Hi, our automation team needs an enclosed servo press station for the suspension lines: an electric press in a guard, with pallets passing through. We build it ourselves, about twelve a year, and our own maintenance people look after it, so they must be able to get wear parts from a catalogue. It needs 200 kN and 500 mm of stroke, with up to 130 kg of tooling on the ram. The full 200 kN is only needed for a second or so; long pushes stay under 100 kN. A full stroke should take 6 s at most. The first job is a rubber bush, 80 across and 60 long, pressed 50 mm into a 7 kg steel hub, 130 across and 100 high. Force and travel get recorded for every part.

Pallets go in at one side and out at the other, 650 to 900 mm above the floor, and whatever stands outside for loading must wheel away for cleaning. We have 5.5 m along the line, 3 m of depth and 5 m of height, and the floor takes 5 t. There's 400 V three-phase on 63 A, and 6 bar air. Our tools fit a 50 H7 bore with six M12 on a 110 circle; the process display has VESA 75 holes. Lower tooling must go back in without being lined up again. With the doors open the ram must not come down, even if something in its drive breaks, and anyone shut inside must be able to get out. Powered guards follow ISO 14120: 75 N and 4 J at most.

Aim for €90,000 a station in material and bought parts. We're a machine shop with laser cutting, grinding and painting. The mill won't face plate much longer than a metre, and the lathe can't bore long tube.

# The design

**Closing the loop around 200 kN**

The press pushes up on its own head as hard as it pushes down on the work, so I start with the frame. A C-frame gives the best access, but its throat has to clear half the pallet track, about 210 mm. That is 200 kN × 0.21 m = 42 kN m of bending before I add the frame's own depth, and as the throat opens it tilts the ram. Four columns keep the force in tension and let pallets pass between them.

A cast or welded head would need a pattern, or machining that our mill can't do. At twelve a year and €90,000 each I choose flat plate and stock tube. Bed and crown are S355, 1,180 × 1,370 mm, flame cut from stress-relieved plate bought milled flat. We only grind 0.5 mm off each face, which leaves 99 and 79 mm.

The columns are 150 × 15 tubes on 850 × 1,200 centres. We can't bore a 2.1 m tube, so each end stands in a turned cap with a 152 mm socket that accepts the raw outside. An M36 × 3 rod of class 10.9 clamps each column. The ram stands 100 mm in front of the frame's middle, nearer the doors, so the front rods carry more: 200 × 700/1,200 / 2 = 58 kN each, or 67 MPa on 865 mm². Their preload must stay above that.

Across its 850 mm span the crown sees 200 kN × 850/4 = 42.5 kN m. Beside the 226 mm hole, 1,144 × 79²/6 gives a mean of 36 MPa. Front to back it sees 200 kN × 500 × 700/1,200 mm = 58 kN m, or 59 MPa in the bare plate, so two ribs, 290 × 50 mm, stand over the column lines and stiffen it that way.

**From 86 N m to 200 kN**

A 75 × 15 planetary roller screw needs 200,000 × 0.015/(2π × 0.84) = 568 N m. A motor straight on the screw would have to give all of that at 430 rpm. Through a 7:1 planetary stage it needs 568/(7 × 0.95) = 86 N m, and a 16 kW servo motor gives 120 N m peak, which the drive limits to 86. Its steady 51 N m makes 119 kN, and 3,000 rpm makes 107 mm/s. The gearbox is rated 700 N m, the bellows coupling 800.

Folding the motor down beside the housing would save about 0.6 m of height, but puts a belt between brake and ram. In line the press is 4.4 m tall, which fits, so it stays in line.

The housing is two 45 mm steel side plates between a base flange and a top plate, all milled flat work under a metre long. Thrust goes from the screw's collar through a spherical roller thrust bearing and a 250 kN load cell into the top plate. The cell's hub is screwed to the bearing box and its rim to the top plate, so the press force crosses the measuring web. The coupling gives along the axis and takes no share. Eight M16 at each end of the side plates take 25 kN each, and twelve M20 hold the flange to the crown at 17 kN each. I estimate 160 MPa of bending in the 45 mm top plate; that needs a strain gauge on the first press.

The nut's torque goes into two bronze keys in grooves of the side plates. At about 106 mm radius each takes 568/(2 × 0.106) = 2.7 kN over 80 × 11.85 mm, under 3 MPa. The ram is bought hollow shaft, already hardened and ground, which we saw, grind to fit and tap. Two bronze bushes spanning 272 mm guide it.

**Holding the ram up**

Ram and tool weigh 2.9 kN. That is about 1 N m at the brake, which holds 100. But a brake does nothing if the coupling or gearbox breaks below it. So a sprung 30 mm bolt, rated 30 kN, shoots in 1 mm under the nut carrier when the ram is home. In normal running the doors are freed only with that bolt in, and the drive only with it drawn back.

**Keeping press force off the track**

The pallet's wheels can't carry 200 kN. Nor can air: at 6 bar it would take a piston 650 mm across. So I separate lifting from holding. A 40 mm cylinder gives 750 N and raises a steel anvil 140 mm until it lifts the pallet's floating nest by 3 mm. Nest, hub and anvil weigh about 350 N. Two 63 mm cylinders then slide a forked steel block under the anvil. The contact is about 4,200 mm², so a mean of 47 MPa. The steel pedestal below spreads the load to a mean of 7 MPa on the aluminium plates.

The fixture's sole plate sits on two dowels, one in a hole and one in a slot pointing at it, so it returns to the same place under the ram. Flat aluminium plates are laser cut, and the mill finishes seats, wall edges and reamed holes.

With the first job in place the punch meets the bush after 395 mm and, once the anvil has sunk 1 mm onto its block, finishes at 446, inside the 500.

**Pallets through a shut guard**

The guard is 40 mm slotted aluminium profile with 8 mm polycarbonate in the slots. A welded frame would be stiffer, but this needs only saw, drill and tap, and maintenance can replace one bar. Two sliding doors open the front; a lifting gate closes each side.

At full pressure a 25 mm gate cylinder would lift with 247 − 65 = 182 N, well over the limit. A regulator at 3 bar leaves 59 N above the gate's weight, and the gate sinks by its own 65 N. Throttles hold it to 0.4 m/s, about 0.5 J. A light grid lifts a sinking gate again, and a check valve holds it if the air is dumped.

Seven wheels in one rail have hub motors, at most 390 mm apart under a 500 mm pallet, so one always drives. Each gives 0.7/0.035 = 20 N. Outside, trolleys on castors are held to the guard by two brackets each, with one screw to undo in each bracket, and a hand pushes the pallet onto the first driven wheel. I accept that hand-over to keep the trolleys free of cables.

**Wiring, building, service**

The actuator's cables run clamped down its back and over the crown into the cabinet roof; valve and sensor cables enter through the cabinet floor. The load cell stands still, so its cable never flexes.

Mating frame and housing pieces are set true at a trial fit and reamed together. Those pairs aren't interchangeable, which I accept at this volume. Then come bed, fixture, columns and crown; the actuator is craned on as one unit, followed by gearbox, brake and motor, then the guard with its panes slid in from above. The grease nipples and the coupling's upper clamp screw are reached through plugs. Motor, bearings, cylinders and slides are catalogue parts; the screw is a catalogue size with its end machined to order.

**Against the brief**

- 200 kN, 500 mm: met by calculation; 119 kN steady covers the long pushes. Frame stiffness to be tested.
- Full stroke in 6 s: 4.7 s at full speed plus ramps; to be tested.
- 130 kg tooling, tool face, VESA 75: met.
- First job: met, with 54 mm of stroke spare.
- Recording: met, by load cell, encoder and process monitor.
- Pallet height: met, 775 mm. Loading trolleys wheel away: met, after undoing two screws each.
- Space: met with everything shut, 4.77 m long, about 2.3 m deep, 4.4 m high. Missed while the cabinet door swings open, which takes 3.4 m of depth. Two 550 mm leaves must replace it, taking 3.4 − 0.55 = 2.85 m; fan and vents move off the middle.
- Floor load: my budget for the whole station was 3,700 kg, but with these plates it comes nearer 4,200. Under 5 t either way; to be weighed.
- Supply: met, 400 V fused at 50 A, and 6 bar.
- Lower tooling returns without lining up: met by the dowels; repeatability to be tested.
- Ram safe with doors open: met at home. Missed after a power cut or a press of the escape button in mid-stroke: the door lock springs open so that nobody is trapped, and then only the brake holds the ram. A sprung clamp on a rod fixed to the ram must hold it at any height without the drive; its size and place are still to be worked out.
- Getting out: to be tested. A button inside stops the press and frees the lock, but it hangs beyond the right front column and has to be reached round it, or from behind the conveyor. It must move to the doorway side of that column, with a second button behind the conveyor.
- Powered guards: 65 N and 0.5 J at most by calculation; to be tested. The 175 mm gap under the guard still needs a reach assessment. A sheet skirt must close it, with cut-outs for cables and hoses.
- Catalogue wear parts: met for bearings, seals and cylinders. Missed for the screw, whose end is machined to order, and for the bronze bushes and keys and the anvil's iron guide, which we make ourselves. The ram must run in catalogue bushes and the anvil in one pressed into its guide, while the keys become steel, faced with catalogue slide strip where they rub; seats are cut to suit. For the screw, would a finished spare on the shelf do?
- €90,000: not costed. Flat plate, stock tube, sawn profile and catalogue drives serve it.

**Still to do**

The model that follows has none of these changes yet. Release waits for all of them, and for your answer on the screw.

design.py (build123d, millimetres) builds the pieces and their assembly, and ends with product, the parts list, where each made piece names the folder of its shop programs. Its other words: bodies: what moves as one, the first standing still; joins: how the copies of a body hold; joints: a tree, each at 0 in the pose drawn; after: joints that move first; holds_by: the pair that keeps a setting, or hand, or load; lifts_off: kept on by its weight, or free to be pulled out; stops: copies that meet at the end of a range; couples: gears, screws, belts and cables; followers: pushed along until they touch; cables: drawn only; order: each copy with the way it comes from, and how far; show: about six seconds of the product at work; prop: only held or worked on; yearly: how many are made in a year; spec: the ratings, loads, sizes and flows of such a product; drives: what moves each axis; tools: tool points with their payload; unit: two parts of one bought reducer or screw; tolerances: datums, sizes and fits that matter, by piece. Part 1 of 6:

FILE: design.py
"""Enclosed servo press station, 200 kN over 500 mm: four-column frame, in-line roller screw actuator, pallet conveyor and guard."""

import math
from collections import defaultdict
from contextlib import contextmanager
from typing import NamedTuple

from build123d import *


X, Y, Z = Vector(1, 0, 0), Vector(0, 1, 0), Vector(0, 0, 1)
SIDES = (-1, 1)
ON = (Align.CENTER, Align.CENTER, Align.MIN)


# ---------------------------------------------------------------- kinds of feature

class Bore(NamedTuple):
    """A hole that enters at a point; a tapped one is drawn at its major diameter."""
    at: Vector
    along: Vector
    d: float
    depth: float
    kind: str = "drill"  # drill, tap, ream, or cone for a blind hole that ends in the drill's point
    through: bool = True
    seat: tuple = (0, 0)  # counterbore: diameter and depth
    sink: float = 0  # countersink diameter
    pitch: float = 0  # of a fine thread


class Round(NamedTuple):
    """A turned shape from the bottom up: steps (diameter, top), or (from diameter, to diameter, top) for a cone."""
    outside: list
    inside: list = []
    start: float = 0
    edge: float = 1  # lead-in chamfer on every outer corner


class Bent(NamedTuple):
    """Folded sheet on a base at z = 0: the corners (across, up) of its middle line, and its width, along x and along y."""
    t: float
    radius: float
    along_x: tuple
    along_y: tuple = ()


class Member(NamedTuple):
    """A length of slotted profile from z = 0; bores are (z, the way that the screw points), taps (z, thread)."""
    length: float
    bores: list = []
    taps: list = []
    double: bool = False  # 80 x 40, long side along x


CLEARANCE = {3: 3.4, 4: 4.5, 5: 5.5, 6: 6.6, 8: 9, 10: 11, 12: 13.5, 16: 17.5, 20: 22}
COUNTERBORE = {8: 15, 10: 18, 12: 20, 16: 26, 20: 33}
CAP_HEAD = {3: (5.5, 2.5), 4: (7, 3), 5: (8.5, 4), 6: (10, 5), 8: (13, 6), 10: (16, 8), 12: (18, 10), 16: (24, 14), 20: (30, 17)}  # ISO 4762: head, key
SINK_M8 = 18  # for ISO 10642
DRILL_POINT = 0.3  # height of a 118 degree point, in diameters
DOWEL_D, DOWEL_L = 10, 30  # ISO 2338 m6
PORT_D, PORT_PITCH, PORT_DEEP = 9.7, 0.907, 9  # air port G1/8


def clear(size, points, along, depth, sunk=False):
    seat = (COUNTERBORE[size], size + 1) if sunk else (0, 0)
    return [Bore(Vector(p), along, CLEARANCE[size], depth, seat=seat) for p in points]


def tapped(size, points, along, depth, through=False, pitch=0):
    return [Bore(Vector(p), along, size, depth, "tap", through, pitch=pitch) for p in points]


def countersunk(points, depth):
    """For M8, from below."""
    return [Bore(Vector(p), Z, CLEARANCE[8], depth, sink=SINK_M8) for p in points]


def reamed(points, along, depth=None):
    """For dowels: blind to half their length, where they are pressed in, or through a plate of that depth."""
    return [Bore(Vector(p), along, DOWEL_D, depth or DOWEL_L / 2, "ream", bool(depth)) for p in points]


def circle_of(count, diameter, z, first=0):
    turns = [math.radians(first + k * 360 / count) for k in range(count)]
    return [(diameter / 2 * math.cos(a), diameter / 2 * math.sin(a), z) for a in turns]


def grid(xs, ys, z):
    return [(x, y, z) for x in xs for y in ys]


def both(size):
    return (-size, size)


# ---------------------------------------------------------------- press frame (origin on the floor, under the ram)

FRAME_W, FRAME_D, FRAME_Y = 1180, 1370, 100  # outline of bed and crown, and its middle
GRIND = 0.5  # off each face of the 100 and 80 plates, which are bought stress-relieved and milled flat within 0.2
MOUNT_W, MOUNT_H, MOUNT_X, MOUNT_SCREW_X, MOUNT_THREAD = 150, 76, 480, 530, 24
BED_T, BED_EAR, BED_RECESS, BED_R = 100 - 2 * GRIND, 260, 185, 40
BED_TOP, EYE_PITCH = MOUNT_H + BED_T, 1000  # threads for lifting eyes in its sides
CROWN_T, CROWN_UNDER = 80 - 2 * GRIND, 2320
CROWN_TOP = CROWN_UNDER + CROWN_T
COLUMN_D, COLUMN_X, COLUMN_PITCH = 150, 425, 1200
COLUMN_WALL, CAP_T = 15, 20  # tube between two caps, preloaded by a tie rod once the crown is set true over the anvil
COLUMN_YS = (FRAME_Y - COLUMN_PITCH / 2, FRAME_Y + COLUMN_PITCH / 2)
COLUMN_L = CROWN_UNDER - BED_TOP - 2 * CAP_T
TIE_D, TIE_PITCH, TIE_IN, TIE_TOP = 36, 3, 65, 2490
TIE_L = TIE_TOP - BED_TOP + TIE_IN
TIE_WASHER, TIE_NUT = Round([(66, 5)], [(37, 5)], edge=0), (55, 31)
CAP_D, CAP_H, CAP_SOCKET = 160, 35, COLUMN_D + 2  # the tube is too long to bore, so each cap takes its raw outside, 150 within 1 %, in a socket
COLUMN_CAP = Round([(CAP_D, CAP_H)], [(TIE_D + 1, CAP_T), (CAP_SOCKET, CAP_H)])
RIB_L, RIB_H, RIB_T, RIB_CORNER = 980, 290, 50, 50
WINDOW_W, WINDOW_SILL, WINDOW_TOP, WINDOW_PITCH, WINDOW_R = 70, 40, 165, 162, 8
WINDOW_XS = [(k - 2.5) * WINDOW_PITCH for k in range(6)]
RIB_SCREW_HOLES = clear(16, [(x, WINDOW_SILL, RIB_T / 2) for x in WINDOW_XS], -Y, WINDOW_SILL)
RIB_HOLES = RIB_SCREW_HOLES + [Bore(Vector(x, RIB_H, RIB_T / 2), -Y, 25, RIB_H - WINDOW_TOP + 5) for x in WINDOW_XS]  # way in for screw and key

# ---------------------------------------------------------------- actuator

STROKE, LEAD, GEAR_RATIO, OVERRUN = 500, 15, 7, 5
HOUSING_W, HOUSING_TOP, TOP_PLATE_T = 290, CROWN_TOP + 1000, 45  # the top plate bends with 160 MPa at 200 kN
FLANGE_W, FLANGE_T, FLANGE_CORNER = 400, 40, 60
FLANGE_BORE, FLANGE_SEAT_D, FLANGE_SEAT = 146, 170, 10  # the seat below centres the nose sleeve, the one above the lower buffer
PILOT_PLAY, CLOSE_PLAY, SEAT_GRIP = 0.15, 0.04, 0.06  # of a pilot, of one that lines the screw up with the ram, and of a bearing's cup
LEAD_IN, SLEEVE_D, SLEEVE_PCD, FLANGE_PCD = 1, 220, 196, 340
CROWN_BORE, FLANGE_DOWELS = SLEEVE_D + 6, circle_of(2, FLANGE_PCD, 0)  # actuator face: two dowels and twelve M20; the sleeve passes the flame-cut hole freely
HOUSING_FOOT = CROWN_TOP + FLANGE_T
HOUSING_L = HOUSING_TOP - HOUSING_FOOT
SIDE_T, COVER_T, COVER_L, FOAM_T = 45, 30, HOUSING_L - 2, 3  # the top plate bears on the side plates alone, and squeezes a foam strip on each cover by a third
SIDE_W, SIDE_X = HOUSING_W - 2 * COVER_T, (HOUSING_W - SIDE_T) / 2
SIDE_SCREW_YS, SIDE_DOWEL_YS = (-84, -28, 28, 84), both(56)  # the dowels line up flange, keyways and top plate
COVER_SCREW_ZS = (2690, 2935)
KEYWAY_W, KEYWAY_DEEP = 40, 12
GREASE_X, GREASE_Z = 107, 2785
SIDE_DOWEL_HOLES = [h for x, way in ((0, X), (HOUSING_L, -X)) for h in reamed(grid([x], SIDE_DOWEL_YS, SIDE_T / 2), way)]
SIDE_HOLES = [
    *SIDE_DOWEL_HOLES,
    *(h for x, way in ((0, X), (HOUSING_L, -X)) for h in tapped(16, grid([x], SIDE_SCREW_YS, SIDE_T / 2), way, 36)),
    *(h for s in SIDES for h in tapped(20, grid([z - HOUSING_FOOT for z in COVER_SCREW_ZS], [s * SIDE_W / 2], SIDE_T / 2), -s * Y, 42)),
    *(Bore(Vector(GREASE_Z - HOUSING_FOOT, s * SIDE_W / 2, HOUSING_W / 2 - GREASE_X), -s * Y, 8, (SIDE_W - KEYWAY_W) / 2) for s in SIDES),
]
FLANGE_SIDE_HOLES = clear(16, grid(both(SIDE_X), SIDE_SCREW_YS, 0), Z, FLANGE_T, sunk=True)
FLANGE_SLEEVE_HOLES = clear(10, circle_of(8, SLEEVE_PCD, FLANGE_T, 22.5), -Z, FLANGE_T, sunk=True)
FLANGE_DOWEL_HOLES = reamed(grid(both(SIDE_X), SIDE_DOWEL_YS, 0) + FLANGE_DOWELS, Z, FLANGE_T)
FLANGE_HOLES = FLANGE_SIDE_HOLES + FLANGE_SLEEVE_HOLES + tapped(20, circle_of(12, FLANGE_PCD, 0, 15), Z, FLANGE_T, through=True)

# Ram, its guide and its tool
RAM_D, RAM_BORE, RAM_L, RAM_PCD = 140, 80, 1000, 110
RAM_PLAY, BUSH_GRIP = 0.16, 0.09  # a bush closes by 0.07 when it is pressed in
SLEEVE_L, SLEEVE_NECK_D, SLEEVE_NECK_L, BUSH_D, BUSH_L, WIPER_L = 280, 190, 180, 155, 100, 12
SLEEVE_Z, SLEEVE_TOP = CROWN_TOP - SLEEVE_L, SLEEVE_L + FLANGE_SEAT - 1
BUSH_ZS = (WIPER_L, 184)  # two bushes span 272; a cartridge keeps the chamber between them full of grease
CHAMBER_AT = Vector(0, SLEEVE_NECK_D / 2, (BUSH_ZS[0] + BUSH_L + BUSH_ZS[1]) / 2)
NOSE_SLEEVE = Round([(SLEEVE_NECK_D, SLEEVE_NECK_L), (SLEEVE_D, SLEEVE_L), (FLANGE_SEAT_D - CLOSE_PLAY, SLEEVE_TOP)],
                    [(BUSH_D, BUSH_ZS[0] + BUSH_L), (FLANGE_BORE, BUSH_ZS[1]), (BUSH_D, SLEEVE_TOP)])
SLEEVE_HOLES = [*tapped(10, circle_of(8, SLEEVE_PCD, SLEEVE_L, 22.5), -Z, 20), *tapped(12, [CHAMBER_AT], -Y, (SLEEVE_NECK_D - FLANGE_BORE) / 2 + 1, through=True)]
RAM_BUSH = Round([(BUSH_D + BUSH_GRIP, BUSH_L)], [(RAM_D, BUSH_L)])
BUFFER_H, BUFFER_Z = 35, HOUSING_FOOT - FLANGE_SEAT  # an overrun goes through the lower buffer into flange and crown, and through no screw
BUFFER = Round([(FLANGE_SEAT_D - 0.2, BUFFER_H)], [(FLANGE_BORE, BUFFER_H)], edge=2)
CARRIER_D, CARRIER_L, CARRIER_SEAT, CARRIER_FLOOR = 196, 210, 8, 32
CARRIER_Z = BUFFER_Z + BUFFER_H + OVERRUN + STROKE
NUT_D, NUT_L, NUT_FLANGE, NUT_PCD = 150, 160, 30, 173
CARRIER = Round([(CARRIER_D, CARRIER_L)], [(RAM_D, CARRIER_SEAT), (RAM_BORE, CARRIER_FLOOR), (NUT_D, CARRIER_L)])
KEY_L, KEY_T, KEY_Z, KEY_PITCH, KEY_PLAY, KEY_TIP_PLAY = 120, 25, 140, 70, 0.08, 0.15
KEY_FLOOR = HOUSING_W / 2 - SIDE_T + KEYWAY_DEEP - KEY_T - KEY_TIP_PLAY  # flanks and tips of the keys both run in the keyways, and keep side load off the nut
CARRIER_RAM_HOLES = clear(12, circle_of(6, RAM_PCD, CARRIER_FLOOR), -Z, CARRIER_FLOOR - CARRIER_SEAT)
RAM_VENT_D, RAM_VENT_Z = 10, (CARRIER_FLOOR + CARRIER_L - NUT_L) / 2  # under the nut: the hollow ram breathes into the housing as the screw enters and leaves it
CARRIER_HOLES = [
    *CARRIER_RAM_HOLES, *tapped(12, circle_of(8, NUT_PCD, CARRIER_L, 22.5), -Z, 24),
    Bore(Vector(0, -CARRIER_D / 2, RAM_VENT_Z), Y, RAM_VENT_D, (CARRIER_D - NUT_D) / 2 + 1),
    *(h for s in SIDES for h in tapped(8, [(s * KEY_FLOOR, 0, KEY_Z + z) for z in both(KEY_PITCH / 2)], -s * X, KEY_FLOOR - NUT_D / 2 + 1, through=True)),
]
KEY_HOLES = clear(8, grid(both(KEY_PITCH / 2), [0], KEY_T), -Z, KEY_T, sunk=True)
NUT_HOLES = clear(12, circle_of(8, NUT_PCD, NUT_FLANGE, 22.5), -Z, NUT_FLANGE, sunk=True)
RAM_Z = CARRIER_Z + CARRIER_SEAT - RAM_L
RAM = Round([(RAM_D - RAM_PLAY, RAM_L)], [(RAM_BORE, RAM_L)], edge=0.5)
RAM_HOLES = tapped(12, circle_of(6, RAM_PCD, 0), Z, 28) + tapped(12, circle_of(6, RAM_PCD, RAM_L), -Z, 28)
NOSE_D, NOSE_L, TOOL_PILOT = RAM_D - 1, 50, 50  # tool face: 50 H7 bore, six M12
RAM_NOSE = Round([(NOSE_D, NOSE_L), (RAM_BORE - 0.5, NOSE_L + 10)], [(TOOL_PILOT, 25), (0, NOSE_L + 10)])
NOSE_RAM_HOLES = clear(12, circle_of(6, RAM_PCD, 0), Z, NOSE_L, sunk=True)
NOSE_HOLES = NOSE_RAM_HOLES + tapped(12, circle_of(6, RAM_PCD, 0, 30), Z, 25)
HOLDER_D, HOLDER_Z, HOLDER_FLANGE, SHANK_D, LOCK_Z = 90, 1640, 25, 40, 24
HOLDER_L = RAM_Z - NOSE_L - HOLDER_Z
TOOL_HOLDER = Round([(HOLDER_D, HOLDER_L - HOLDER_FLANGE), (NOSE_D, HOLDER_L), (TOOL_PILOT - 0.03, HOLDER_L + 20)], [(SHANK_D, 50), (0, HOLDER_L + 20)])
HOLDER_FLANGE_HOLES = clear(12, circle_of(6, RAM_PCD, HOLDER_L - HOLDER_FLANGE, 30), Z, HOLDER_FLANGE)
HOLDER_LOCK_HOLES = tapped(10, [(0, HOLDER_D / 2, LOCK_Z)], -Y, (HOLDER_D - SHANK_D) / 2 + 1, through=True)
PUNCH_D, PUNCH_FOOT_D, PUNCH_FOOT, PUNCH_Z = 96, 120, 22, 1350
PUNCH_L = HOLDER_Z - PUNCH_Z
PUNCH = Round([(PUNCH_FOOT_D, PUNCH_FOOT), (PUNCH_D, PUNCH_L), (SHANK_D - 0.06, PUNCH_L + 45)])
PUNCH_ROOT_R = 0.5  # against cracks in the quench
PUNCH_HOLES = [Bore(Vector(0, SHANK_D / 2, PUNCH_L + LOCK_Z), -Y, 10.5, 14.85, "cone", False)]  # the set screw is tightened into its point

# Roller screw 75 x 15 and its bearings
SCREW_D, ROLLER_D, JOURNAL_D, COLLAR_D, COLLAR_T, SHAFT_D = 75, 25, 60, 110, 20, 50
# The load cell's rim is screwed to the top plate and its hub to the bearing box: only the press force crosses the web that measures
CELL_D, CELL_T, CELL_PCD, CELL_RIM_D, CELL_PILOT, CENTRE_D = 196, 40, 176, 156, 3, 150
CELL_HUB_D, CELL_HUB_T, CELL_HUB_PCD, CELL_BORE, CELL_SEAT, CELL_WEB = 140, 38, 118, 90, 4, (14, 30)
CELL_SOCKET, CELL_SOCKET_D, SOCKET_HOLE, PLUG_L = Vector(0, HOUSING_W / 2 + 12, CELL_T / 2), 16, 22, 34  # its M12 socket stands out through a sleeve in the back cover
CELL_HUB_HOLES = clear(10, circle_of(8, CELL_HUB_PCD, CELL_HUB_T), -Z, CELL_HUB_T, sunk=True)
CELL_RIM_HOLES = tapped(10, circle_of(8, CELL_PCD, CELL_T + CELL_PILOT, 22.5), -Z, 24)
BOX_D, BOX_L, THRUST_D, THRUST_T, TAPER_D, TAPER_T, LOCKNUT_T = 190, 110, 130, 42, 95, 23, 14
JOURNAL_GRIP, KEY_GRIP = 0.02, 0.03  # m5 under the bearings, P9 for the keys
CELL_Z = HOUSING_TOP - CELL_T
BOX_Z = CELL_Z - BOX_L
THRUST_Z = BOX_Z - 2
SCREW_FOOT = CARRIER_Z - STROKE + 30
# Shaft seals (shaft, outside, width), both with their lips up: the lower one holds the grease, the upper one lets air and surplus out
LOWER_SEAL, UPPER_SEAL, BOX_NECK = (COLLAR_D, 135, 12), (55, CELL_BORE, 10), 20
LOWER_SEAT, UPPER_SEAT = LOWER_SEAL[2] + 0.5 - BOX_NECK, CELL_HUB_T - UPPER_SEAL[2] - 0.5  # their shoulders, in the box and in the cell's hub
BEARING_BOX = Round([(FLANGE_BORE - 0.4, 0), (BOX_D, BOX_L + CELL_SEAT)],
                    [(LOWER_SEAL[1], LOWER_SEAT), (THRUST_D + 2, 10), (THRUST_D + 2, THRUST_D - SEAT_GRIP, 12), (THRUST_D - SEAT_GRIP, THRUST_T - 2),
                     (86, BOX_L - TAPER_T), (TAPER_D - SEAT_GRIP, BOX_L), (CELL_HUB_D, BOX_L + CELL_SEAT)], -BOX_NECK, 0.8)
NIPPLE_AT = Vector(0, BOX_D / 2, 8)  # grease enters just over the lower seal, and rises through both bearings
BOX_HOLES = [*tapped(10, circle_of(8, CELL_HUB_PCD, BOX_L), -Z, 22), *tapped(8, [NIPPLE_AT], -Y, 8, pitch=1), Bore(NIPPLE_AT, -Y, 4, (BOX_D - THRUST_D) / 2 + 1)]
# Bellows coupling with two keyed clamp hubs: it takes 0.35 of offset, and gives along the axis, so that the load cell takes all the thrust
COUPLING_D, COUPLING_L, COUPLING_HUB, COUPLING_Z, SHAFT_END_L, FOLDS = 134, 140, 45, HOUSING_TOP + 50, 55, 5
COUPLING_SCREW_X, COUPLING_SEAT, COUPLING_SCREW_ZS = -44, 20, (22, COUPLING_L - 22)
COUPLING_HOLES = [Bore(Vector(COUPLING_SCREW_X, COUPLING_D / 2, z), -Y, CLEARANCE[16], COUPLING_D / 2, seat=(COUNTERBORE[16], COUPLING_D / 2 - COUPLING_SEAT)) for z in COUPLING_SCREW_ZS]
COUPLING_THREADS = tapped(16, [(COUPLING_SCREW_X, 0, z) for z in COUPLING_SCREW_ZS], -Y, COUPLING_D / 2)
SHAFT_KEY, SHAFT_KEY_SEAT, HUB_KEY_SEAT = (40, 14, 9), 5.5, 3.8  # DIN 6885 A
SHAFT_KEY_ZS = (COUPLING_Z + 26, COUPLING_Z + COUPLING_L - 26)

# Drive train above the housing
ADAPTER_Z = HOUSING_TOP + TOP_PLATE_T
ADAPTER_FOOT_D, ADAPTER_FOOT, ADAPTER_D, ADAPTER_L, ADAPTER_PCD = 282, 35, 233, 220, 256
GEARBOX_D, GEARBOX_PILOT, GEARBOX_PCD, GEARBOX_RING, NECK_D, NECK_L, NECK_PILOT, NECK_PCD = 196, 160, 178, 50, 150, 20, 110, 130
ADAPTER = Round([(CENTRE_D - PILOT_PLAY, 0), (ADAPTER_FOOT_D, ADAPTER_FOOT), (ADAPTER_D, ADAPTER_L - 25), (ADAPTER_D, GEARBOX_D + 4, ADAPTER_L)], [(COUPLING_D + 4, 40), (GEARBOX_PILOT, ADAPTER_L)], start=-6)
FLUTES, FLUTE_W, FLUTE_L, FLUTE_R, FLUTE_FLOOR, FLUTE_Z = 8, 50, 140, 12, 103, 115
SEAM_Z, SEAM_W, SEAM_DEEP = 105, 4.15, 2  # groove round the adapter's waist
FILL_D, PLUG_FACE_D = 27, 33  # DIN 908 screw plug
ACCESS_AT = Vector(COUPLING_SCREW_X, 97, COUPLING_Z + COUPLING_SCREW_ZS[1] - ADAPTER_Z)  # plugged way to the coupling's upper clamp screw
ACCESS_HOLES = [Bore(ACCESS_AT, -Y, FILL_D - 2, 45), *tapped(FILL_D, [ACCESS_AT], -Y, 19, pitch=2)]
ADAPTER_FOOT_HOLES = clear(12, circle_of(8, ADAPTER_PCD, ADAPTER_FOOT), -Z, ADAPTER_FOOT)
ADAPTER_HOLES = ADAPTER_FOOT_HOLES + tapped(8, circle_of(8, GEARBOX_PCD, ADAPTER_L), -Z, 18)
GEARBOX_Z = ADAPTER_Z + ADAPTER_L
GEARBOX_HOLES = clear(8, circle_of(8, GEARBOX_PCD, GEARBOX_RING), -Z, GEARBOX_RING, sunk=True)
SUN_D, PLANET_D = 24, 60  # pitch circles, ring 144
MOTOR_W, MOTOR_CORNER, MOTOR_RELIEF = 190, 22, 36
MOTOR_PILOT, MOTOR_PCD, MOTOR_SHAFT, PILOT_DEEP = 180, 215, 38, 5  # IEC 60072 flange FF215
MOTOR_FLANGE_T, BRAKE_L, MOTOR_L, ENCODER_D, ENCODER_L = 50, 210, 350, 115, 55
BRAKE_FOOT, BRAKE_HEAD, MOTOR_FOOT = 20, 40, 30
MOTOR_BEARING_ZS = (10, 315)
MOTOR_FLANGE_Z = GEARBOX_Z + GEARBOX_RING + NECK_L
BRAKE_Z = MOTOR_FLANGE_Z + MOTOR_FLANGE_T
MOTOR_Z = BRAKE_Z + BRAKE_L
HUB_D, HUB_SCREW_X, HUB_SEAT, PLUG_D = 76, 28, 12, 16
GEAR_HUB_Z, BRAKE_HUB_Z = MOTOR_FLANGE_Z + 25, MOTOR_Z - 23  # heights of the clamp screws
MOTOR_FLANGE_NECK_HOLES = [Bore(Vector(p), -Z, 9, MOTOR_FLANGE_T - PILOT_DEEP, seat=(15, 9)) for p in circle_of(4, NECK_PCD, MOTOR_FLANGE_T - PILOT_DEEP, 45)]
MOTOR_FLANGE_HOLES = [
    *MOTOR_FLANGE_NECK_HOLES, *tapped(12, circle_of(4, MOTOR_PCD, MOTOR_FLANGE_T, 45), -Z, 26),
    Bore(Vector(-HUB_SCREW_X, -MOTOR_W / 2, GEAR_HUB_Z - MOTOR_FLANGE_Z), Y, PLUG_D, 56),
]
BREATHER_AT, VENT_TO, VENT_W, VENT_DEEP = (-125, -125), (-92, -103), 6, 4
TOP_SIDE_HOLES = clear(16, grid(both(SIDE_X), SIDE_SCREW_YS, TOP_PLATE_T), -Z, TOP_PLATE_T, sunk=True)
TOP_CELL_HOLES = clear(10, [(hole.at.X, hole.at.Y, TOP_PLATE_T) for hole in CELL_RIM_HOLES], -Z, TOP_PLATE_T, sunk=True)
TOP_DOWEL_HOLES = reamed(grid(both(SIDE_X), SIDE_DOWEL_YS, 0), Z, TOP_PLATE_T)
TOP_HOLES = [
    *TOP_SIDE_HOLES, *TOP_CELL_HOLES, *tapped(12, circle_of(8, ADAPTER_PCD, TOP_PLATE_T), -Z, 29),
    *tapped(10, [(*BREATHER_AT, TOP_PLATE_T)], -Z, 14), Bore(Vector(*BREATHER_AT, TOP_PLATE_T), -Z, 5, TOP_PLATE_T),
]

# Covers lie along x from the housing's foot, outer face up; on the back cover y is the press's x
CLAMP_ZS, CLAMP_X, CLAMP_SCREWS, CLAMP_RISE = (2830, 2600), -20, 60, 20  # cable clamps
CLAMP_WAYS = {"motor": (-36, 20), "encoder": (-12, 9), "brake": (0, 8), "force": (20, 6), "home": (36, 5), "ram lock": (48, 6)}  # place of each cable, and its size as the clamp squeezes it
SWITCH_Z, CELL_CABLE_Z = 3130, CELL_Z + CELL_SOCKET.Z
FILTER_X, FILTER_Z, FILTER_BORE = 75, 3320, 18  # it passes the 1.7 litres a second that the ram displaces
# Ram lock: without current, a spring shoots its bolt 1 under the nut carrier, beside the ram
RAM_BOLT_D, RAM_BOLT_TIP, RAM_BOLT_TRAVEL, ARMATURE_D, ARMATURE_ZS = 30, 90, 30, 40, (60, 72)
RAM_LOCK_X, RAM_LOCK_Z = 62, CARRIER_Z - 1 - RAM_BOLT_D / 2
RAM_LOCK_BORE, RAM_LOCK_D, RAM_LOCK_L, RAM_LOCK_W, RAM_LOCK_T, RAM_LOCK_PITCH = 45, 60, 120, 70, 12, 54
RAM_LOCK_HOLES = clear(8, grid(both(RAM_LOCK_PITCH / 2), both(RAM_LOCK_PITCH / 2), RAM_LOCK_T), -Z, RAM_LOCK_T)
RAM_LOCK_AT = Vector(RAM_LOCK_Z - HOUSING_FOOT, RAM_LOCK_X, COVER_T)
FILL_ZS = (CARRIER_Z + CARRIER_L + NUT_FLANGE / 2, BOX_Z + NIPPLE_AT.Z)  # ways to the nipples of nut and bearings
COVER_HOLES = clear(20, grid([z - HOUSING_FOOT for z in COVER_SCREW_ZS], both(SIDE_X), COVER_T), -Z, COVER_T, sunk=True)
BACK_COVER_HOLES = [
    *COVER_HOLES, *tapped(12, grid([GREASE_Z - HOUSING_FOOT], both(GREASE_X), COVER_T), -Z, COVER_T, through=True),
    *tapped(12, [(SWITCH_Z - HOUSING_FOOT, CLAMP_X + CLAMP_WAYS["home"][0], COVER_T)], -Z, COVER_T, through=True, pitch=1),
    Bore(Vector(CELL_CABLE_Z - HOUSING_FOOT, 0, COVER_T), -Z, SOCKET_HOLE, COVER_T),
    *tapped(FILL_D, [*grid([z - HOUSING_FOOT for z in FILL_ZS], [0], COVER_T), (FILTER_Z - HOUSING_FOOT, FILTER_X, COVER_T)], -Z, COVER_T, through=True, pitch=2),
    *tapped(8, [RAM_LOCK_AT + (hole.at.X, hole.at.Y, 0) for hole in RAM_LOCK_HOLES], -Z, 21),
    *tapped(6, grid([z - HOUSING_FOOT for z in CLAMP_ZS], [CLAMP_X + x for x in both(CLAMP_SCREWS)], COVER_T), -Z, 14),
]

# ---------------------------------------------------------------- guard, in 40 x 40 and 80 x 40 profile with slot 8

P, PROFILE_R, CORE_D = 40, 4, 6.8
SLOT_W, LIP, CAVITY_W, CAVITY_DEEP, SLOT_DEEP, VOID, SKIN = 8.3, 4.5, 20, 8.2, 12.2, 5.2, 2.4
ACCESS_D, CORE_TAP = 15, 20  # a button screw's head goes through the bore and bears on the far lips
PANE_T, PANE_IN = 8, 11.5  # panes fill the slot
GUARD_H, WALL_X, FRONT_Y, BACK_Y = 2300, 1140, -610, 810  # the walls' middle planes
LOW_Z, SILL_Z, MID_Z, TOP_Z = BED_TOP + P / 2, 700, 1280, GUARD_H - P / 2  # the rails' middles
PLINTH_TOP = BED_TOP + 2 * P
DOOR_POST_X, BACK_POST_X, INNER_POST_Y, OUTER_POST_Y = 600, 560, 270, 470
CARRIER_ZS, CARRIER_X = (975, 1990), (-590, 750)  # rails that carry the cabinet
CARRIER_SCREWS = (*both(BACK_POST_X), *both(200))
SPAN_X, SPAN_Y, POST_L = 2 * WALL_X - P, BACK_Y - FRONT_Y - P, TOP_Z - P / 2 - PLINTH_TOP
SIDE_POST_YS = (-OUTER_POST_Y, -INNER_POST_Y, INNER_POST_Y, OUTER_POST_Y)
BAY, BACK_BAY, REAR_BAY = 2 * INNER_POST_Y - P, WALL_X - BACK_POST_X - P, 2 * BACK_POST_X - P
FIRST_BAY, SLIM_BAY, LAST_BAY = -OUTER_POST_Y - FRONT_Y - P, OUTER_POST_Y - INNER_POST_Y - P, BACK_Y - OUTER_POST_Y - P
UPPER, LOWER, FRONT_LOWER = TOP_Z - MID_Z - P, MID_Z - P / 2 - PLINTH_TOP, MID_Z - LOW_Z - P
TRACK_W, TRACK_H, TRACK_WALL, TRACK_CAP, SLIDER_L, STAND_OFF = 30, 15, 2, 6, 60, 16
DOOR_W, DOOR_GAP, DOOR_TRAVEL, DOOR_SLIDER = BACK_BAY + 2 * P, 1, 530, 40
DOOR_Y = FRONT_Y - P - STAND_OFF
DOOR_SLIDER_XS = (DOOR_GAP + P + DOOR_SLIDER, DOOR_GAP + DOOR_W - P - DOOR_SLIDER)
GATE_FOOT, GATE_H, GATE_TRAVEL, GATE_SLIDER, CROSSBAR_Z, CROSSBAR_L = 805, 460, 400, 80, 1765, 600
GATE_X, GATE_CYLINDER_X, EYE_W = WALL_X + P + STAND_OFF, 1237, 16
GATE_SLIDER_ZS = (GATE_FOOT + GATE_SLIDER, GATE_FOOT + GATE_H - GATE_SLIDER)
TRACK_END = SLIDER_L / 2 + TRACK_CAP
TRACKS = {  # first slider, last slider when open, and the screws
    "Door track": (DOOR_SLIDER_XS[0], DOOR_SLIDER_XS[1] + DOOR_TRAVEL, (140, 440, 740, 1040)),
    "Gate track": (GATE_SLIDER_ZS[0], GATE_SLIDER_ZS[1] + GATE_TRAVEL, (980, 1540)),
}
TOP_SPACER = Round([(20, GATE_CYLINDER_X - EYE_W / 2 - WALL_X - 1.5 * P)], [(8.5, GATE_CYLINDER_X - EYE_W / 2 - WALL_X - 1.5 * P)], edge=0.5)
ROD_SPACER = Round([(20, GATE_CYLINDER_X - EYE_W / 2 - GATE_X - P / 2)], [(8.5, GATE_CYLINDER_X - EYE_W / 2 - GATE_X - P / 2)], edge=0.5)
HANDLE_L, HANDLE_W, HANDLE_H, HANDLE_PITCH = 165, 28, 45, 130
BRACKET, GUSSET, BRACKET_W, FOOT_T = 40, 80, 36, 6
STRAP_W, STRAP_T, STRAP_R, STRAP_PITCH = 30, 5, 5, (OUTER_POST_Y - INNER_POST_Y) / 2
STRAP_L = 2 * STRAP_PITCH + 36
STRAP_HOLES = clear(8, grid((-STRAP_PITCH, 0, STRAP_PITCH), [0], STRAP_T), -Z, STRAP_T)
TIE_BRACKET_X = 545  # brackets from the guard to bed and crown
LOCK_H, LOCK_PITCH, LOCK_BACK, TARGET_T = 29, 80, 30, 12  # guard lock under the front top rail
BOLT_D, BOLT_X, BOLT_DOWN, BOLT_TRAVEL = 10, DOOR_GAP + P / 2, 15, 14  # one bolt for each door
BOLT_Z = TOP_Z - P / 2 - BOLT_DOWN
TARGET_W, TARGET_SINK = 30, 20  # each steel keeper shuts on the lock's magnet, which holds the door there with 30 N
ESCAPE_BOX, ESCAPE_PITCH, ESCAPE_Z = (P, 130, 44), 96, 1650  # on the inner face of the right door post, behind the console
GATE_SWITCH_Y, GATE_SWITCH_H, GATE_SWITCH_BACK = 170, 14, 15  # under the mid rail
CURTAIN, CURTAIN_Z, GATE_BOX_Z = (24, 420, 30), 1010, 520  # a light grid and its mirror across each gateway, and a sensor box, inside the posts
RELEASE, RELEASE_Z = (30, 90, 15), 1100  # a lit release button at each loading place
TRIM_L, TRIM_H, TRIM_D, TRIM_T, TRIM_X, TRIM_Y, TRIM_PITCH = 578, 66, 50, 2, 881, -644, 400
TRIM = Bent(TRIM_T, TRIM_T,
            ([((TRIM_T - TRIM_L) / 2, TRIM_D), ((TRIM_T - TRIM_L) / 2, TRIM_T / 2), ((TRIM_L - TRIM_T) / 2, TRIM_T / 2), ((TRIM_L - TRIM_T) / 2, TRIM_D)], TRIM_H - 4 * TRIM_T),
            ([((TRIM_T - TRIM_H) / 2, TRIM_D), ((TRIM_T - TRIM_H) / 2, TRIM_T / 2), ((TRIM_H - TRIM_T) / 2, TRIM_T / 2), ((TRIM_H - TRIM_T) / 2, TRIM_D)], TRIM_L - 4 * TRIM_T))
TRIM_HOLES = [Bore(Vector(x, y, FRONT_Y - TRIM_Y), Y, d, TRIM_T) for x in both(TRIM_PITCH / 2) for y, d in ((-TRIM_H / 2, 16), (TRIM_H / 2 - TRIM_T, 9))]

# ---------------------------------------------------------------- conveyor

RAIL_Y, RAIL_UNDER, WHEEL_D, WHEEL_W, WHEEL_PITCH = 190, SILL_Z + P / 2, 70, 20, 195
WHEEL_Z = RAIL_UNDER + P / 2
INNER_WHEEL_XS = [-1080, *(k * WHEEL_PITCH for k in range(-5, 6)), 1080]
# Every other wheel of the front inner rail, from the first to the last, has a hub motor, so that one always lies under the pallet; its soft tyre stands 0.3 proud
DRIVEN_XS, TYRE_D, TYRE_W, HUB_MOTOR_D, HUB_FOOT = INNER_WHEEL_XS[::2], WHEEL_D + 0.6, 32, 50, (40, 40, 12)
AXLE_D, STUD_L = 12, 11
TROLLEY_X, TROLLEY_L, LEG_XS, CROSS_ZS, STRETCHER_Z = 1810, 1150, (1490, 2100), (365, 605), 228
TROLLEY_WHEEL_XS = [TROLLEY_X + (k - 2.5) * WHEEL_PITCH for k in range(6)]
END_STOP_D, END_STOP_L, END_STOP_X, END_STOP_Z = 30, 45, TROLLEY_X + TROLLEY_L / 2 - 30, WHEEL_Z + P  # behind each trolley's front rail
CASTOR_D, CASTOR_W, CASTOR_H, CASTOR_TRAIL, CASTOR_HEAD, CASTOR_CUP, CASTOR_T, CASTOR_HUB = 75, 25, 100, 30, 44, 5, 2.5, 29
LEG_PLATE, LEG_PLATE_R = (70, 56, 4), 8
LEG_PLATE_HOLES = clear(10, [(0, 0, 0)], Z, LEG_PLATE[2])
LEG_FOOT = CASTOR_H + LEG_PLATE[2]
LATCH_T, LATCH_W, LATCH_REACH = 5, 30, 105
LATCH = Bent(LATCH_T, LATCH_T, ([(LATCH_T / 2, P - 2), (LATCH_T / 2, LATCH_T / 2), (LATCH_REACH + 20, LATCH_T / 2)], LATCH_W))
LATCH_HOLES = clear(8, [(LATCH_T, 0, P / 2)], -X, LATCH_T) + clear(8, [(LATCH_REACH, 0, LATCH_T)], -Z, LATCH_T)
# Pallet, its floating nest and a sample job
PALLET_L, PALLET_W, PALLET_T, PALLET_R, PALLET_X, NEST_D, NEST_LIFT = 500, 2 * RAIL_Y - P - 1, 20, 25, 190, 120, 3
PALLET_Z, NEST_Z = WHEEL_Z + WHEEL_D / 2, RAIL_UNDER + 2
NEST_L, WORK_D, WORK_H, WORK_SEAT, WORK_BUSH, PRESS_IN = PALLET_Z + PALLET_T + 15 - NEST_Z, 130, 100, 8, (80, 60), 50
SPIGOT_D, SPIGOT_L, SPIGOT_TIP, SPIGOT_CONE = 50, 22, 34, 14  # the cone of the anvil's spigot finds the nest from 9 off centre
NEST = Round([(NEST_D - 0.6, NEST_L - 15), (160, NEST_L)], [(SPIGOT_D, SPIGOT_L + 2), (0, NEST_L - WORK_SEAT), (WORK_D, NEST_L)], edge=1.5)
WORK_Z = NEST_Z + NEST_L - WORK_SEAT
STOP_X, STOP_Y, STOP_TRAVEL, STOP_PITCH, STOP_D = -PALLET_L / 2 - 8, 135, 15, 34, 60
PALLET_SENSOR = (9, -17)  # from the pin: the pallet's edge reaches the sensor's middle 1 before the pin
CREEP, TRACK_SENSOR, TRACK_SENSOR_GAP = 110, (36, 45, 40), 8  # sensors on the back rail, under the pallet: one in each gateway, one that starts the creep
CREEP_X = CREEP - PALLET_L / 2

# ---------------------------------------------------------------- lower fixture

PLATE_T, BASE_W, BASE_YS, WING_X, WING_YS = 20, 800, (-400, 600), 520, (-80, 380)
SOLE_Z, SOLE_W, SOLE_D = BED_TOP + PLATE_T, 580, 800
SOLE_TOP, PLATE_R = SOLE_Z + PLATE_T, 10
BASE_SCREWS, BASE_PINS, PIN_D, PIN_TIP = grid(both(365), (-330, 560), PLATE_T), grid([380], (-110, 480), PLATE_T), 16, 12
BASE_PIN = Round([(PIN_TIP - 0.04, PLATE_T), (PIN_D + 0.06, 2 * PLATE_T), (28, 2 * PLATE_T + 28)])
CLAMP_RAIL_W, CLAMP_RAIL_H, CLAMP_RAIL_L, CLAMP_RAIL_LIP, CLAMP_RAIL_X, CLAMP_RAIL_Y = 45, 50, 680, 10, 308, 255
CLAMP_RAIL_SCREWS = (-290, -100, 100, 290)
CLAMP_RAIL_HEEL, CLAMP_RAIL_RELIEF = 6, 1  # it stands on its heel, so that its lip bears on the sole plate
FLOOR_CLAMP = (130, 550)  # grips the hose and the cables that leave the fixture
CLAMP_RAIL_HOLES = clear(10, grid(CLAMP_RAIL_SCREWS, [0], CLAMP_RAIL_H), -Z, CLAMP_RAIL_H, sunk=True)
SOLE_DOWELS = [(s * 265, s * 350) for s in SIDES]  # they put the anvil under the ram again after a change of fixture
SOLE_DOWEL_HOLES = reamed([(*SOLE_DOWELS[0], 0)], Z, PLATE_T)
SOLE_SLOT = (DOWEL_D + 2, DOWEL_D + CLOSE_PLAY)  # the second dowel stands in a slot that points at the first
SOLE_SLOT_ANGLE = (Vector(SOLE_DOWELS[1]) - Vector(SOLE_DOWELS[0])).get_angle(X)
BASE_DOWEL_HOLES = reamed([(*p, PLATE_T) for p in SOLE_DOWELS], -Z)
BASE_SCREW_HOLES = clear(12, BASE_SCREWS, -Z, PLATE_T)
BASE_HOLES = [
    *BASE_SCREW_HOLES, *BASE_DOWEL_HOLES, *(Bore(Vector(p), -Z, PIN_D, PLATE_T, "ream") for p in BASE_PINS),
    *tapped(10, grid(both(CLAMP_RAIL_X), [CLAMP_RAIL_Y + y for y in CLAMP_RAIL_SCREWS], PLATE_T), -Z, PLATE_T, through=True),
    *tapped(6, grid([FLOOR_CLAMP[0] + x for x in both(CLAMP_SCREWS)], [FLOOR_CLAMP[1]], PLATE_T), -Z, 13),
]
TABLE_W, TABLE_YS, TABLE_T, TABLE_TOP = 640, (-110, 440), 15, 585
BOX_X, BOX_YS = 240, (-40, 390)  # middle of the side walls, and their ends
WALL_H, WALL_L, WALL_Y = TABLE_TOP - TABLE_T - SOLE_TOP, BOX_YS[1] - BOX_YS[0], sum(BOX_YS) / 2
BACK_WALL_L, WALL_R = 2 * BOX_X - PLATE_T - 1, 2
WALL_SCREWS, BACK_WALL_SCREWS = both(170), both(150)
WALL_DOWELS = both(120)  # they line the anvil's guide up with its cylinder
WALL_POCKET, WALL_POCKET_PITCH, WALL_POCKET_DEEP, WALL_POCKET_R = (110, 290), 130, 5, 12
IO_X, IO_PITCH, IO_SOCKETS = WALL_L / 2 - 15, 130, [20 * (k - 2.5) for k in range(6)]
WALL_DOWEL_HOLES = [h for s in SIDES for h in reamed(grid(WALL_DOWELS, [s * WALL_H / 2], PLATE_T / 2), -s * Y)]
WALL_DOWEL_POINTS = [(x, WALL_Y + y) for x in both(BOX_X) for y in WALL_DOWELS]
SIDE_WALL_HOLES = [
    *WALL_DOWEL_HOLES,
    *(h for s in SIDES for h in tapped(8, grid(WALL_SCREWS, [s * WALL_H / 2], PLATE_T / 2), -s * Y, 24)),
    *tapped(5, grid([IO_X], both(IO_PITCH / 2), PLATE_T), -Z, 12),
]
BACK_WALL_HOLES = [h for s in SIDES for h in tapped(8, grid(BACK_WALL_SCREWS, [s * WALL_H / 2], PLATE_T / 2), -s * Y, 24)]
WALL_POINTS = [(x, WALL_Y + y) for x in both(BOX_X) for y in WALL_SCREWS] + [(x, BOX_YS[1] - PLATE_T / 2) for x in BACK_WALL_SCREWS]
# Anvil, its lift and the block that backs it
ANVIL_D, ANVIL_Z, ANVIL_BORE, GUIDE_L, GUIDE_SPIGOT, GUIDE_PCD, GUIDE_FLANGE = 110, 280, 180, 150, 130, 158, 20
ANVIL_L, LIFT = TABLE_TOP - ANVIL_Z, NEST_Z + NEST_LIFT - TABLE_TOP
ANVIL_TOP = ANVIL_L + SPIGOT_L
ANVIL = Round([(ANVIL_D - 0.1, ANVIL_L), (SPIGOT_D - 0.2, ANVIL_TOP - SPIGOT_CONE), (SPIGOT_D - 0.2, SPIGOT_TIP, ANVIL_TOP)], [(54, ANVIL_BORE), (0, ANVIL_TOP)], edge=1.5)
ANVIL_ROOT_R = 0.8  # at the foot of the spigot and of the bore, against cracks in the quench
ANVIL_HOLE = Bore(Z * ANVIL_TOP, -Z, 11, ANVIL_TOP - ANVIL_BORE, seat=(20, ANVIL_TOP - ANVIL_BORE - 35))
GUIDE = Round([(140, GUIDE_L - TABLE_T - GUIDE_FLANGE), (180, GUIDE_L - TABLE_T), (GUIDE_SPIGOT - PILOT_PLAY, GUIDE_L)], [(ANVIL_D, GUIDE_L)])
GUIDE_HOLES = clear(8, circle_of(4, GUIDE_PCD, GUIDE_L - TABLE_T - GUIDE_FLANGE, 45), Z, GUIDE_FLANGE)
TABLE_WALL_HOLES = clear(8, [(*p, TABLE_T) for p in WALL_POINTS], -Z, TABLE_T)
TABLE_DOWEL_HOLES = reamed([(*p, TABLE_T) for p in WALL_DOWEL_POINTS], -Z, TABLE_T)
TABLE_HOLES = TABLE_WALL_HOLES + tapped(8, circle_of(4, GUIDE_PCD, TABLE_T, 45), -Z, TABLE_T, through=True)
BLOCK_W, BLOCK_D, BLOCK_TRAVEL, BLOCK_PLAY, FORK_W, FORK_DEEP = 120, 100, 100, 0.2, 56, 66
BLOCK_H = LIFT - 1  # it slides in freely; the anvil sinks onto it against its air, and the nest stays 2 clear of the pallet
BLOCK_Y = -ANVIL_D / 2 - 10 - BLOCK_D / 2
PEDESTAL_W, PEDESTAL_YS, PEDESTAL_FLOOR, GIB_H = 146, (-170, 70), ANVIL_Z - SOLE_TOP, 12
PEDESTAL_POINTS, YOKE_SCREWS, YOKE_SCREW_Z = grid(both(52), (-120, 40), 0), both(50), 30
# Two like halves on the pedestal's flanks close in the block's whole way, from the yoke to far behind the anvil
HOOD_T, HOOD_H, HOOD_GAP, HOOD_HOLE, HOOD_SCREWS, HOOD_SCREW_Z = 2, 212, 0.5, ANVIL_D + 4, both(50), 40
HOOD_X, HOOD_L, HOOD_HOLE_R = PEDESTAL_W / 2 + HOOD_T, -2 * (PEDESTAL_YS[0] + HOOD_GAP), HOOD_HOLE / 2 - 1
HOOD = Bent(HOOD_T, HOOD_T, ([(HOOD_T / 2, HOOD_H - 1), (HOOD_T / 2, HOOD_T / 2), (HOOD_X - HOOD_GAP, HOOD_T / 2)], HOOD_L))
HOOD_HOLES = clear(6, grid([0], HOOD_SCREWS, HOOD_H - HOOD_SCREW_Z), X, HOOD_T)
PEDESTAL_HOLES = [
    *tapped(8, PEDESTAL_POINTS, Z, 24), *tapped(10, grid(YOKE_SCREWS, [PEDESTAL_YS[0]], YOKE_SCREW_Z), Y, 24),
    *(h for s in SIDES for h in tapped(6, grid([s * PEDESTAL_W / 2], HOOD_SCREWS, HOOD_SCREW_Z), -s * X, 13)),
]
PUSHER_X, PUSHER_Z, YOKE, ROD_THREAD = 42, ANVIL_Z + LIFT / 2, (170, HOOD_H), 14
# Each cylinder is centred by a pilot and clocked by four screws; the pushers' front face is that of ISO 15552, size 63
PUSHER_CAP, PUSHER_PILOT, PUSHER_SCREWS, PUSHER_TAP = 75, 45, both(56.5 / 2), 18
LIFTER_FOOT, LIFTER_FOOT_R, LIFTER_PILOT, LIFTER_SCREWS = (54, 90, 10), 10, 20, (both(18), both(36))
LIFTER_HOLES = clear(8, grid(*LIFTER_SCREWS, LIFTER_FOOT[2]), -Z, LIFTER_FOOT[2])
WELL_Y, WELL_R = -LIFTER_FOOT[1] / 2 - 2, 12  # end of the pedestal's slot
LIFTER_PORTS, LIFTER_PLUG = [Vector(0, 38, z) for z in (19, 36)], Vector(0, 34, 53)
PUSHER_SWITCHES, LIFTER_SWITCHES = (-48, -48 - BLOCK_TRAVEL), (45, 45 + LIFT)  # a switch at each end of each stroke
BLOCK_HOLES = tapped(ROD_THREAD, grid(both(PUSHER_X), [-BLOCK_D / 2], PUSHER_Z - ANVIL_Z), Y, 22, pitch=1.5)
YOKE_SCREW_HOLES = clear(10, grid(YOKE_SCREWS, [YOKE_SCREW_Z], PLATE_T), -Z, PLATE_T)
YOKE_PILOTS = [Vector(x, PUSHER_Z - SOLE_TOP) for x in both(PUSHER_X)]
YOKE_PUSHER_HOLES = countersunk([pilot + p for pilot in YOKE_PILOTS for p in grid(PUSHER_SCREWS, PUSHER_SCREWS, 0)], PLATE_T)
YOKE_HOLES = [*YOKE_SCREW_HOLES, *YOKE_PUSHER_HOLES, *(Bore(pilot, Z, PUSHER_PILOT + 0.5, PLATE_T) for pilot in YOKE_PILOTS)]
VALVES, VALVES_AT, VALVE_PITCH = (70, 90, 210), (190, -300), 50
SLICE_ZS, OUTLET_XS = [64 + 26 * k for k in range(5)], both(15)  # one slice a valve: lift, both gates, pushers and stop
# A throttle in each outlet to the lift and a regulator in each outlet that lifts a gate, all on the terminal's back
THROTTLE_L, REGULATOR_L = 30, 45
THROTTLE_PORTS = [Vector(x, VALVES[1] / 2, SLICE_ZS[0]) for x in OUTLET_XS]
REGULATOR_PORTS = [Vector(OUTLET_XS[0], VALVES[1] / 2, z) for z in SLICE_ZS[1:3]]
SOLE_PEDESTAL_HOLES = countersunk(PEDESTAL_POINTS, PLATE_T)
SOLE_SCREW_HOLES = countersunk([*((*p, 0) for p in WALL_POINTS), *grid([VALVES_AT[0]], [VALVES_AT[1] + y for y in both(VALVE_PITCH / 2)], 0)], PLATE_T)

SOLE_HOLES = [
    *SOLE_SCREW_HOLES, *SOLE_PEDESTAL_HOLES, Bore(Vector(), Z, LIFTER_PILOT, PLATE_T, "ream"), *tapped(8, grid(*LIFTER_SCREWS, PLATE_T), -Z, PLATE_T, through=True),
    *reamed([(*p, 0) for p in WALL_DOWEL_POINTS], Z, PLATE_T),
]

# ---------------------------------------------------------------- operator's pendant

ARM_X, ARM_BASE_Y, ARM_Z, TUBE_W, TUBE_WALL, TUBE_R, SOCKET = 550, -310, 2530, 55, 6, 4, 45
ARM_FOOT_T, ARM_FOOT_HOLES = 12, grid(both(26), both(50), 0)
DROP_FACE_Y, DROP_FOOT, ELBOW_FOOT, ELBOW_W = -765, 1800, 2410, 92
DROP_Y = DROP_FACE_Y + TUBE_W / 2
ARM_L, DROP_L = ARM_BASE_Y - DROP_Y - SOCKET, ELBOW_FOOT + SOCKET - DROP_FOOT
ARM_HOLES = tapped(6, [(TUBE_W / 2, 0, z) for z in (SOCKET / 2, ARM_L - SOCKET / 2)], -X, TUBE_WALL, through=True)
CONSOLE_W, CONSOLE_H, CONSOLE_T, CONSOLE_R, CUT_R, CONSOLE_Z = 445, 435, 10, 4, 5, 1807
SCREEN_W, SCREEN_H, SCREEN_UP, SCREEN_CUT = 440, 268, 22, (380, 240)
STRIP_H, STRIP_T, STRIP_UP, STRIP_CUT, BUTTON_PITCH, BUTTON_HOLE = 97, 4, -167, (370, 52), 46, 22.3
BUTTON_XS = [(k - 3.5) * BUTTON_PITCH for k in range(8)]
CASE_W, CASE_H, CASE_D, CASE_T, CASE_LIP = 400, 390, 70, 3, 20
CASE = Bent(CASE_T, CASE_T,
            ([((CASE_T - CASE_W) / 2, CASE_D - 0.5), ((CASE_T - CASE_W) / 2, CASE_T / 2), ((CASE_W - CASE_T) / 2, CASE_T / 2), ((CASE_W - CASE_T) / 2, CASE_D - 0.5)], CASE_H - 4 * CASE_T),
            ([(-CASE_H / 2 - CASE_LIP, CASE_D - CASE_T / 2), ((CASE_T - CASE_H) / 2, CASE_D - CASE_T / 2), ((CASE_T - CASE_H) / 2, CASE_T / 2),
              ((CASE_H - CASE_T) / 2, CASE_T / 2), ((CASE_H - CASE_T) / 2, CASE_D - CASE_T / 2), (CASE_H / 2 + CASE_LIP, CASE_D - CASE_T / 2)], CASE_W - 4 * CASE_T))
CASE_LIP_POINTS, CASE_TUBE_UPS, CASE_CABLE_UP, CABLE_HOLE = (both(150), both(CASE_H / 2 + 11)), (15, 50, 130, 170), 90, 32
CASE_LIP_HOLES = clear(4, grid(*CASE_LIP_POINTS, CASE_D - CASE_T), Z, CASE_T)
CASE_TUBE_HOLES = clear(6, grid([0], CASE_TUBE_UPS, CASE_T), -Z, CASE_T)
CASE_HOLES = [*CASE_LIP_HOLES, *CASE_TUBE_HOLES, Bore(Vector(0, CASE_CABLE_UP, CASE_T), -Z, CABLE_HOLE, CASE_T)]
SCREEN_POINTS, STRIP_POINTS = (both(208), both(100)), (both(210), both(30))
FRONT_SCREEN_HOLES = clear(4, grid(SCREEN_POINTS[0], [SCREEN_UP + y for y in SCREEN_POINTS[1]], 0), Z, CONSOLE_T)
FRONT_STRIP_HOLES = clear(4, grid(STRIP_POINTS[0], [STRIP_UP + y for y in STRIP_POINTS[1]], 0), Z, CONSOLE_T)
FRONT_HOLES = FRONT_SCREEN_HOLES + FRONT_STRIP_HOLES + tapped(4, grid(*CASE_LIP_POINTS, 0), Z, 6.2)
STRIP_HOLES = tapped(4, grid(*STRIP_POINTS, 0), Z, STRIP_T, through=True)
DISPLAY, DISPLAY_TILT, DISPLAY_X, VESA = (335, 265, 45), 15, 15, 75
SHELF_Z, SHELF_L, SHELF_T, SHELF_W, SHELF_DROP, VESA_DROP, SHELF_UPS, DISPLAY_CABLE_Z = 2250, 75, 6, 100, 120, 65, (27, 49), 2110
SLOPE = Vector(-math.sin(math.radians(DISPLAY_TILT)), 0, -math.cos(math.radians(DISPLAY_TILT)))
SLOPE_FACE = SLOPE.cross(Y)
SHELF_CORNER = Vector(SHELF_L, 0, SHELF_T / 2)
VESA_AT = SHELF_CORNER + SLOPE * VESA_DROP + SLOPE_FACE * (SHELF_T / 2)
SHELF = Bent(SHELF_T, SHELF_T, ([(SHELF_T / 2, 60), (SHELF_T / 2, SHELF_T / 2), (SHELF_L, SHELF_T / 2), (SHELF_L + SHELF_DROP * SLOPE.X, SHELF_T / 2 + SHELF_DROP * SLOPE.Z)], SHELF_W))
SHELF_TUBE_HOLES = clear(6, [(SHELF_T, 0, z) for z in SHELF_UPS], -X, SHELF_T)
SHELF_VESA_HOLES = clear(4, [VESA_AT - SLOPE_FACE * SHELF_T + SLOPE * a + Y * b for a in both(VESA / 2) for b in both(VESA / 2)], SLOPE_FACE, SHELF_T)
GROMMET_D, GROMMET_ZS = 25, (CONSOLE_Z + CASE_CABLE_UP, DISPLAY_CABLE_Z)
DROP_HOLES = [
    *tapped(6, [(0, -TUBE_W / 2, z - DROP_FOOT) for z in (*(CONSOLE_Z + up for up in CASE_TUBE_UPS), *(SHELF_Z + up for up in SHELF_UPS))], Y, TUBE_WALL, through=True),
    *tapped(6, [(TUBE_W / 2, 0, DROP_L - SOCKET / 2)], -X, TUBE_WALL, through=True),
    *(Bore(Vector(0, -TUBE_W / 2, z - DROP_FOOT), Y, GROMMET_D, TUBE_WALL) for z in GROMMET_ZS),
]

# ---------------------------------------------------------------- cabinet, hung on the back of the guard

CABINET_W, CABINET_H, CABINET_D, CABINET_X, CABINET_Z, CABINET_Y = 1100, 1650, 500, 190, 1110, BACK_Y + 1.5 * P
# Its inside, seen from its door: across, up and out from the middle of its back
CABINET_T, CABINET_DOOR, BOSS_H, HANGER_X, PANEL_W, PANEL_H, PANEL_T = 1.5, 20, 20, 490, 1000, 1540, 6
HANGER_W, HANGER_T = 40, 5  # two bars in its back carry it
AIR_UNIT, AIR_UNIT_AT, AIR_UNIT_PITCH = (200, 150, 70), (CABINET_W / 2, -200, 330), 180  # on its right side
CABINET_STUD, DOOR_STUD, STUD_H = (-120, -800), (-430, -250), 16  # earth studs
WASHER_T, MAINS_THREAD = 1.2, 32
BOSS_POINTS, PANEL_FACE = (both(470), both(740)), CABINET_T + BOSS_H + PANEL_T
GEAR = {  # width, height, depth; place
    "Servo drive": ((225, 440, 309), (340, 330)), "Braking resistor": ((120, 400, 90), (110, 330)), "Mains filter": ((90, 330, 150), (-40, 330)),
    "Contactor": ((70, 115, 150), (-180, 420), (-280, 420)), "Main switch": ((110, 160, 110), (-400, 330)),
    "Process monitor": ((150, 130, 120), (170, -200)), "Safety PLC": ((250, 130, 130), (-80, -200)), "Network switch": ((45, 125, 110), (-270, -200)),
    "Power supply": ((65, 125, 130), (-400, -200)), "Terminal rail": ((500, 60, 50), (0, -540)),
    "Supply breaker": ((54, 90, 75), (-430, 620)), "Brake relay": ((45, 100, 110), (400, -430)),
}
EAR, EAR_T = 10, 2
EAR_XS = {name: both(size[0] / 2 - 25) if size[0] > 200 else [0] for name, (size, *_) in GEAR.items()}
BOARD, BOARD_PITCH, BOARD_AT, STANDOFF_H = (100, 70, 1.6), (90, 60), (360, -200), 10
BOARD_PLUGS = {"supply": (-28, -27), "signal": (26, -27), "force": (20, 27)}
BOARD_HOLES = [Bore(Vector(p), -Z, 3.2, BOARD[2]) for p in grid(both(BOARD_PITCH[0] / 2), both(BOARD_PITCH[1] / 2), BOARD[2])]
HINGE_AT, HINGE_UPS, DOOR_SWING = (-CABINET_W / 2 - 8, CABINET_D - CABINET_DOOR / 2), both(600), 200
GEAR_POINTS = {name: [(x + ear, y + s * (size[1] / 2 + EAR), PANEL_T) for x, y in places for ear in EAR_XS[name] for s in SIDES] for name, (size, *places) in GEAR.items()}
BOARD_POINTS = grid([BOARD_AT[0] + x for x in both(BOARD_PITCH[0] / 2)], [BOARD_AT[1] + y for y in both(BOARD_PITCH[1] / 2)], PANEL_T)
PANEL_BOSS_HOLES = [Bore(Vector(p), -Z, 10, PANEL_T) for p in grid(*BOSS_POINTS, PANEL_T)]  # ISO 273 coarse, for the cabinet's welded bosses
PANEL_HOLES = [*PANEL_BOSS_HOLES, *tapped(5, sum(GEAR_POINTS.values(), []), -Z, PANEL_T, through=True), *tapped(3, BOARD_POINTS, -Z, PANEL_T, through=True)]
ENTRY_Y, DRIVE_ENTRY_X, PENDANT_ENTRY_X, CROWN_CLAMP_Y = 960, -250, 495, 600  # places on the press
PENDANT_WAYS = {"screen": (-18, 6), "stop": (-6, 6), "display": (6, 6), "lock": (18, 5)}
FLOOR_WAYS = {
    "mains": (560, 22), "bed earth": (410, 7), "guard earth": (380, 7), "line": (200, 7), "air unit": (-20, 5),
    "valves": (FLOOR_CLAMP[0] + CLAMP_WAYS["force"][0], 6), "sensors": (FLOOR_CLAMP[0] + CLAMP_WAYS["home"][0], 5),
    "conveyor": (FLOOR_CLAMP[0] + CLAMP_WAYS["encoder"][0], 9), "left gate": (40, 6), "right gate": (290, 6),
}
BED_STUD, GUARD_STUD_X = (545, 630), 300  # earth screws

# ---------------------------------------------------------------- holes of bed and crown

BED_MOUNT_HOLES = clear(16, grid(both(MOUNT_SCREW_X), COLUMN_YS, BED_T), -Z, BED_T)
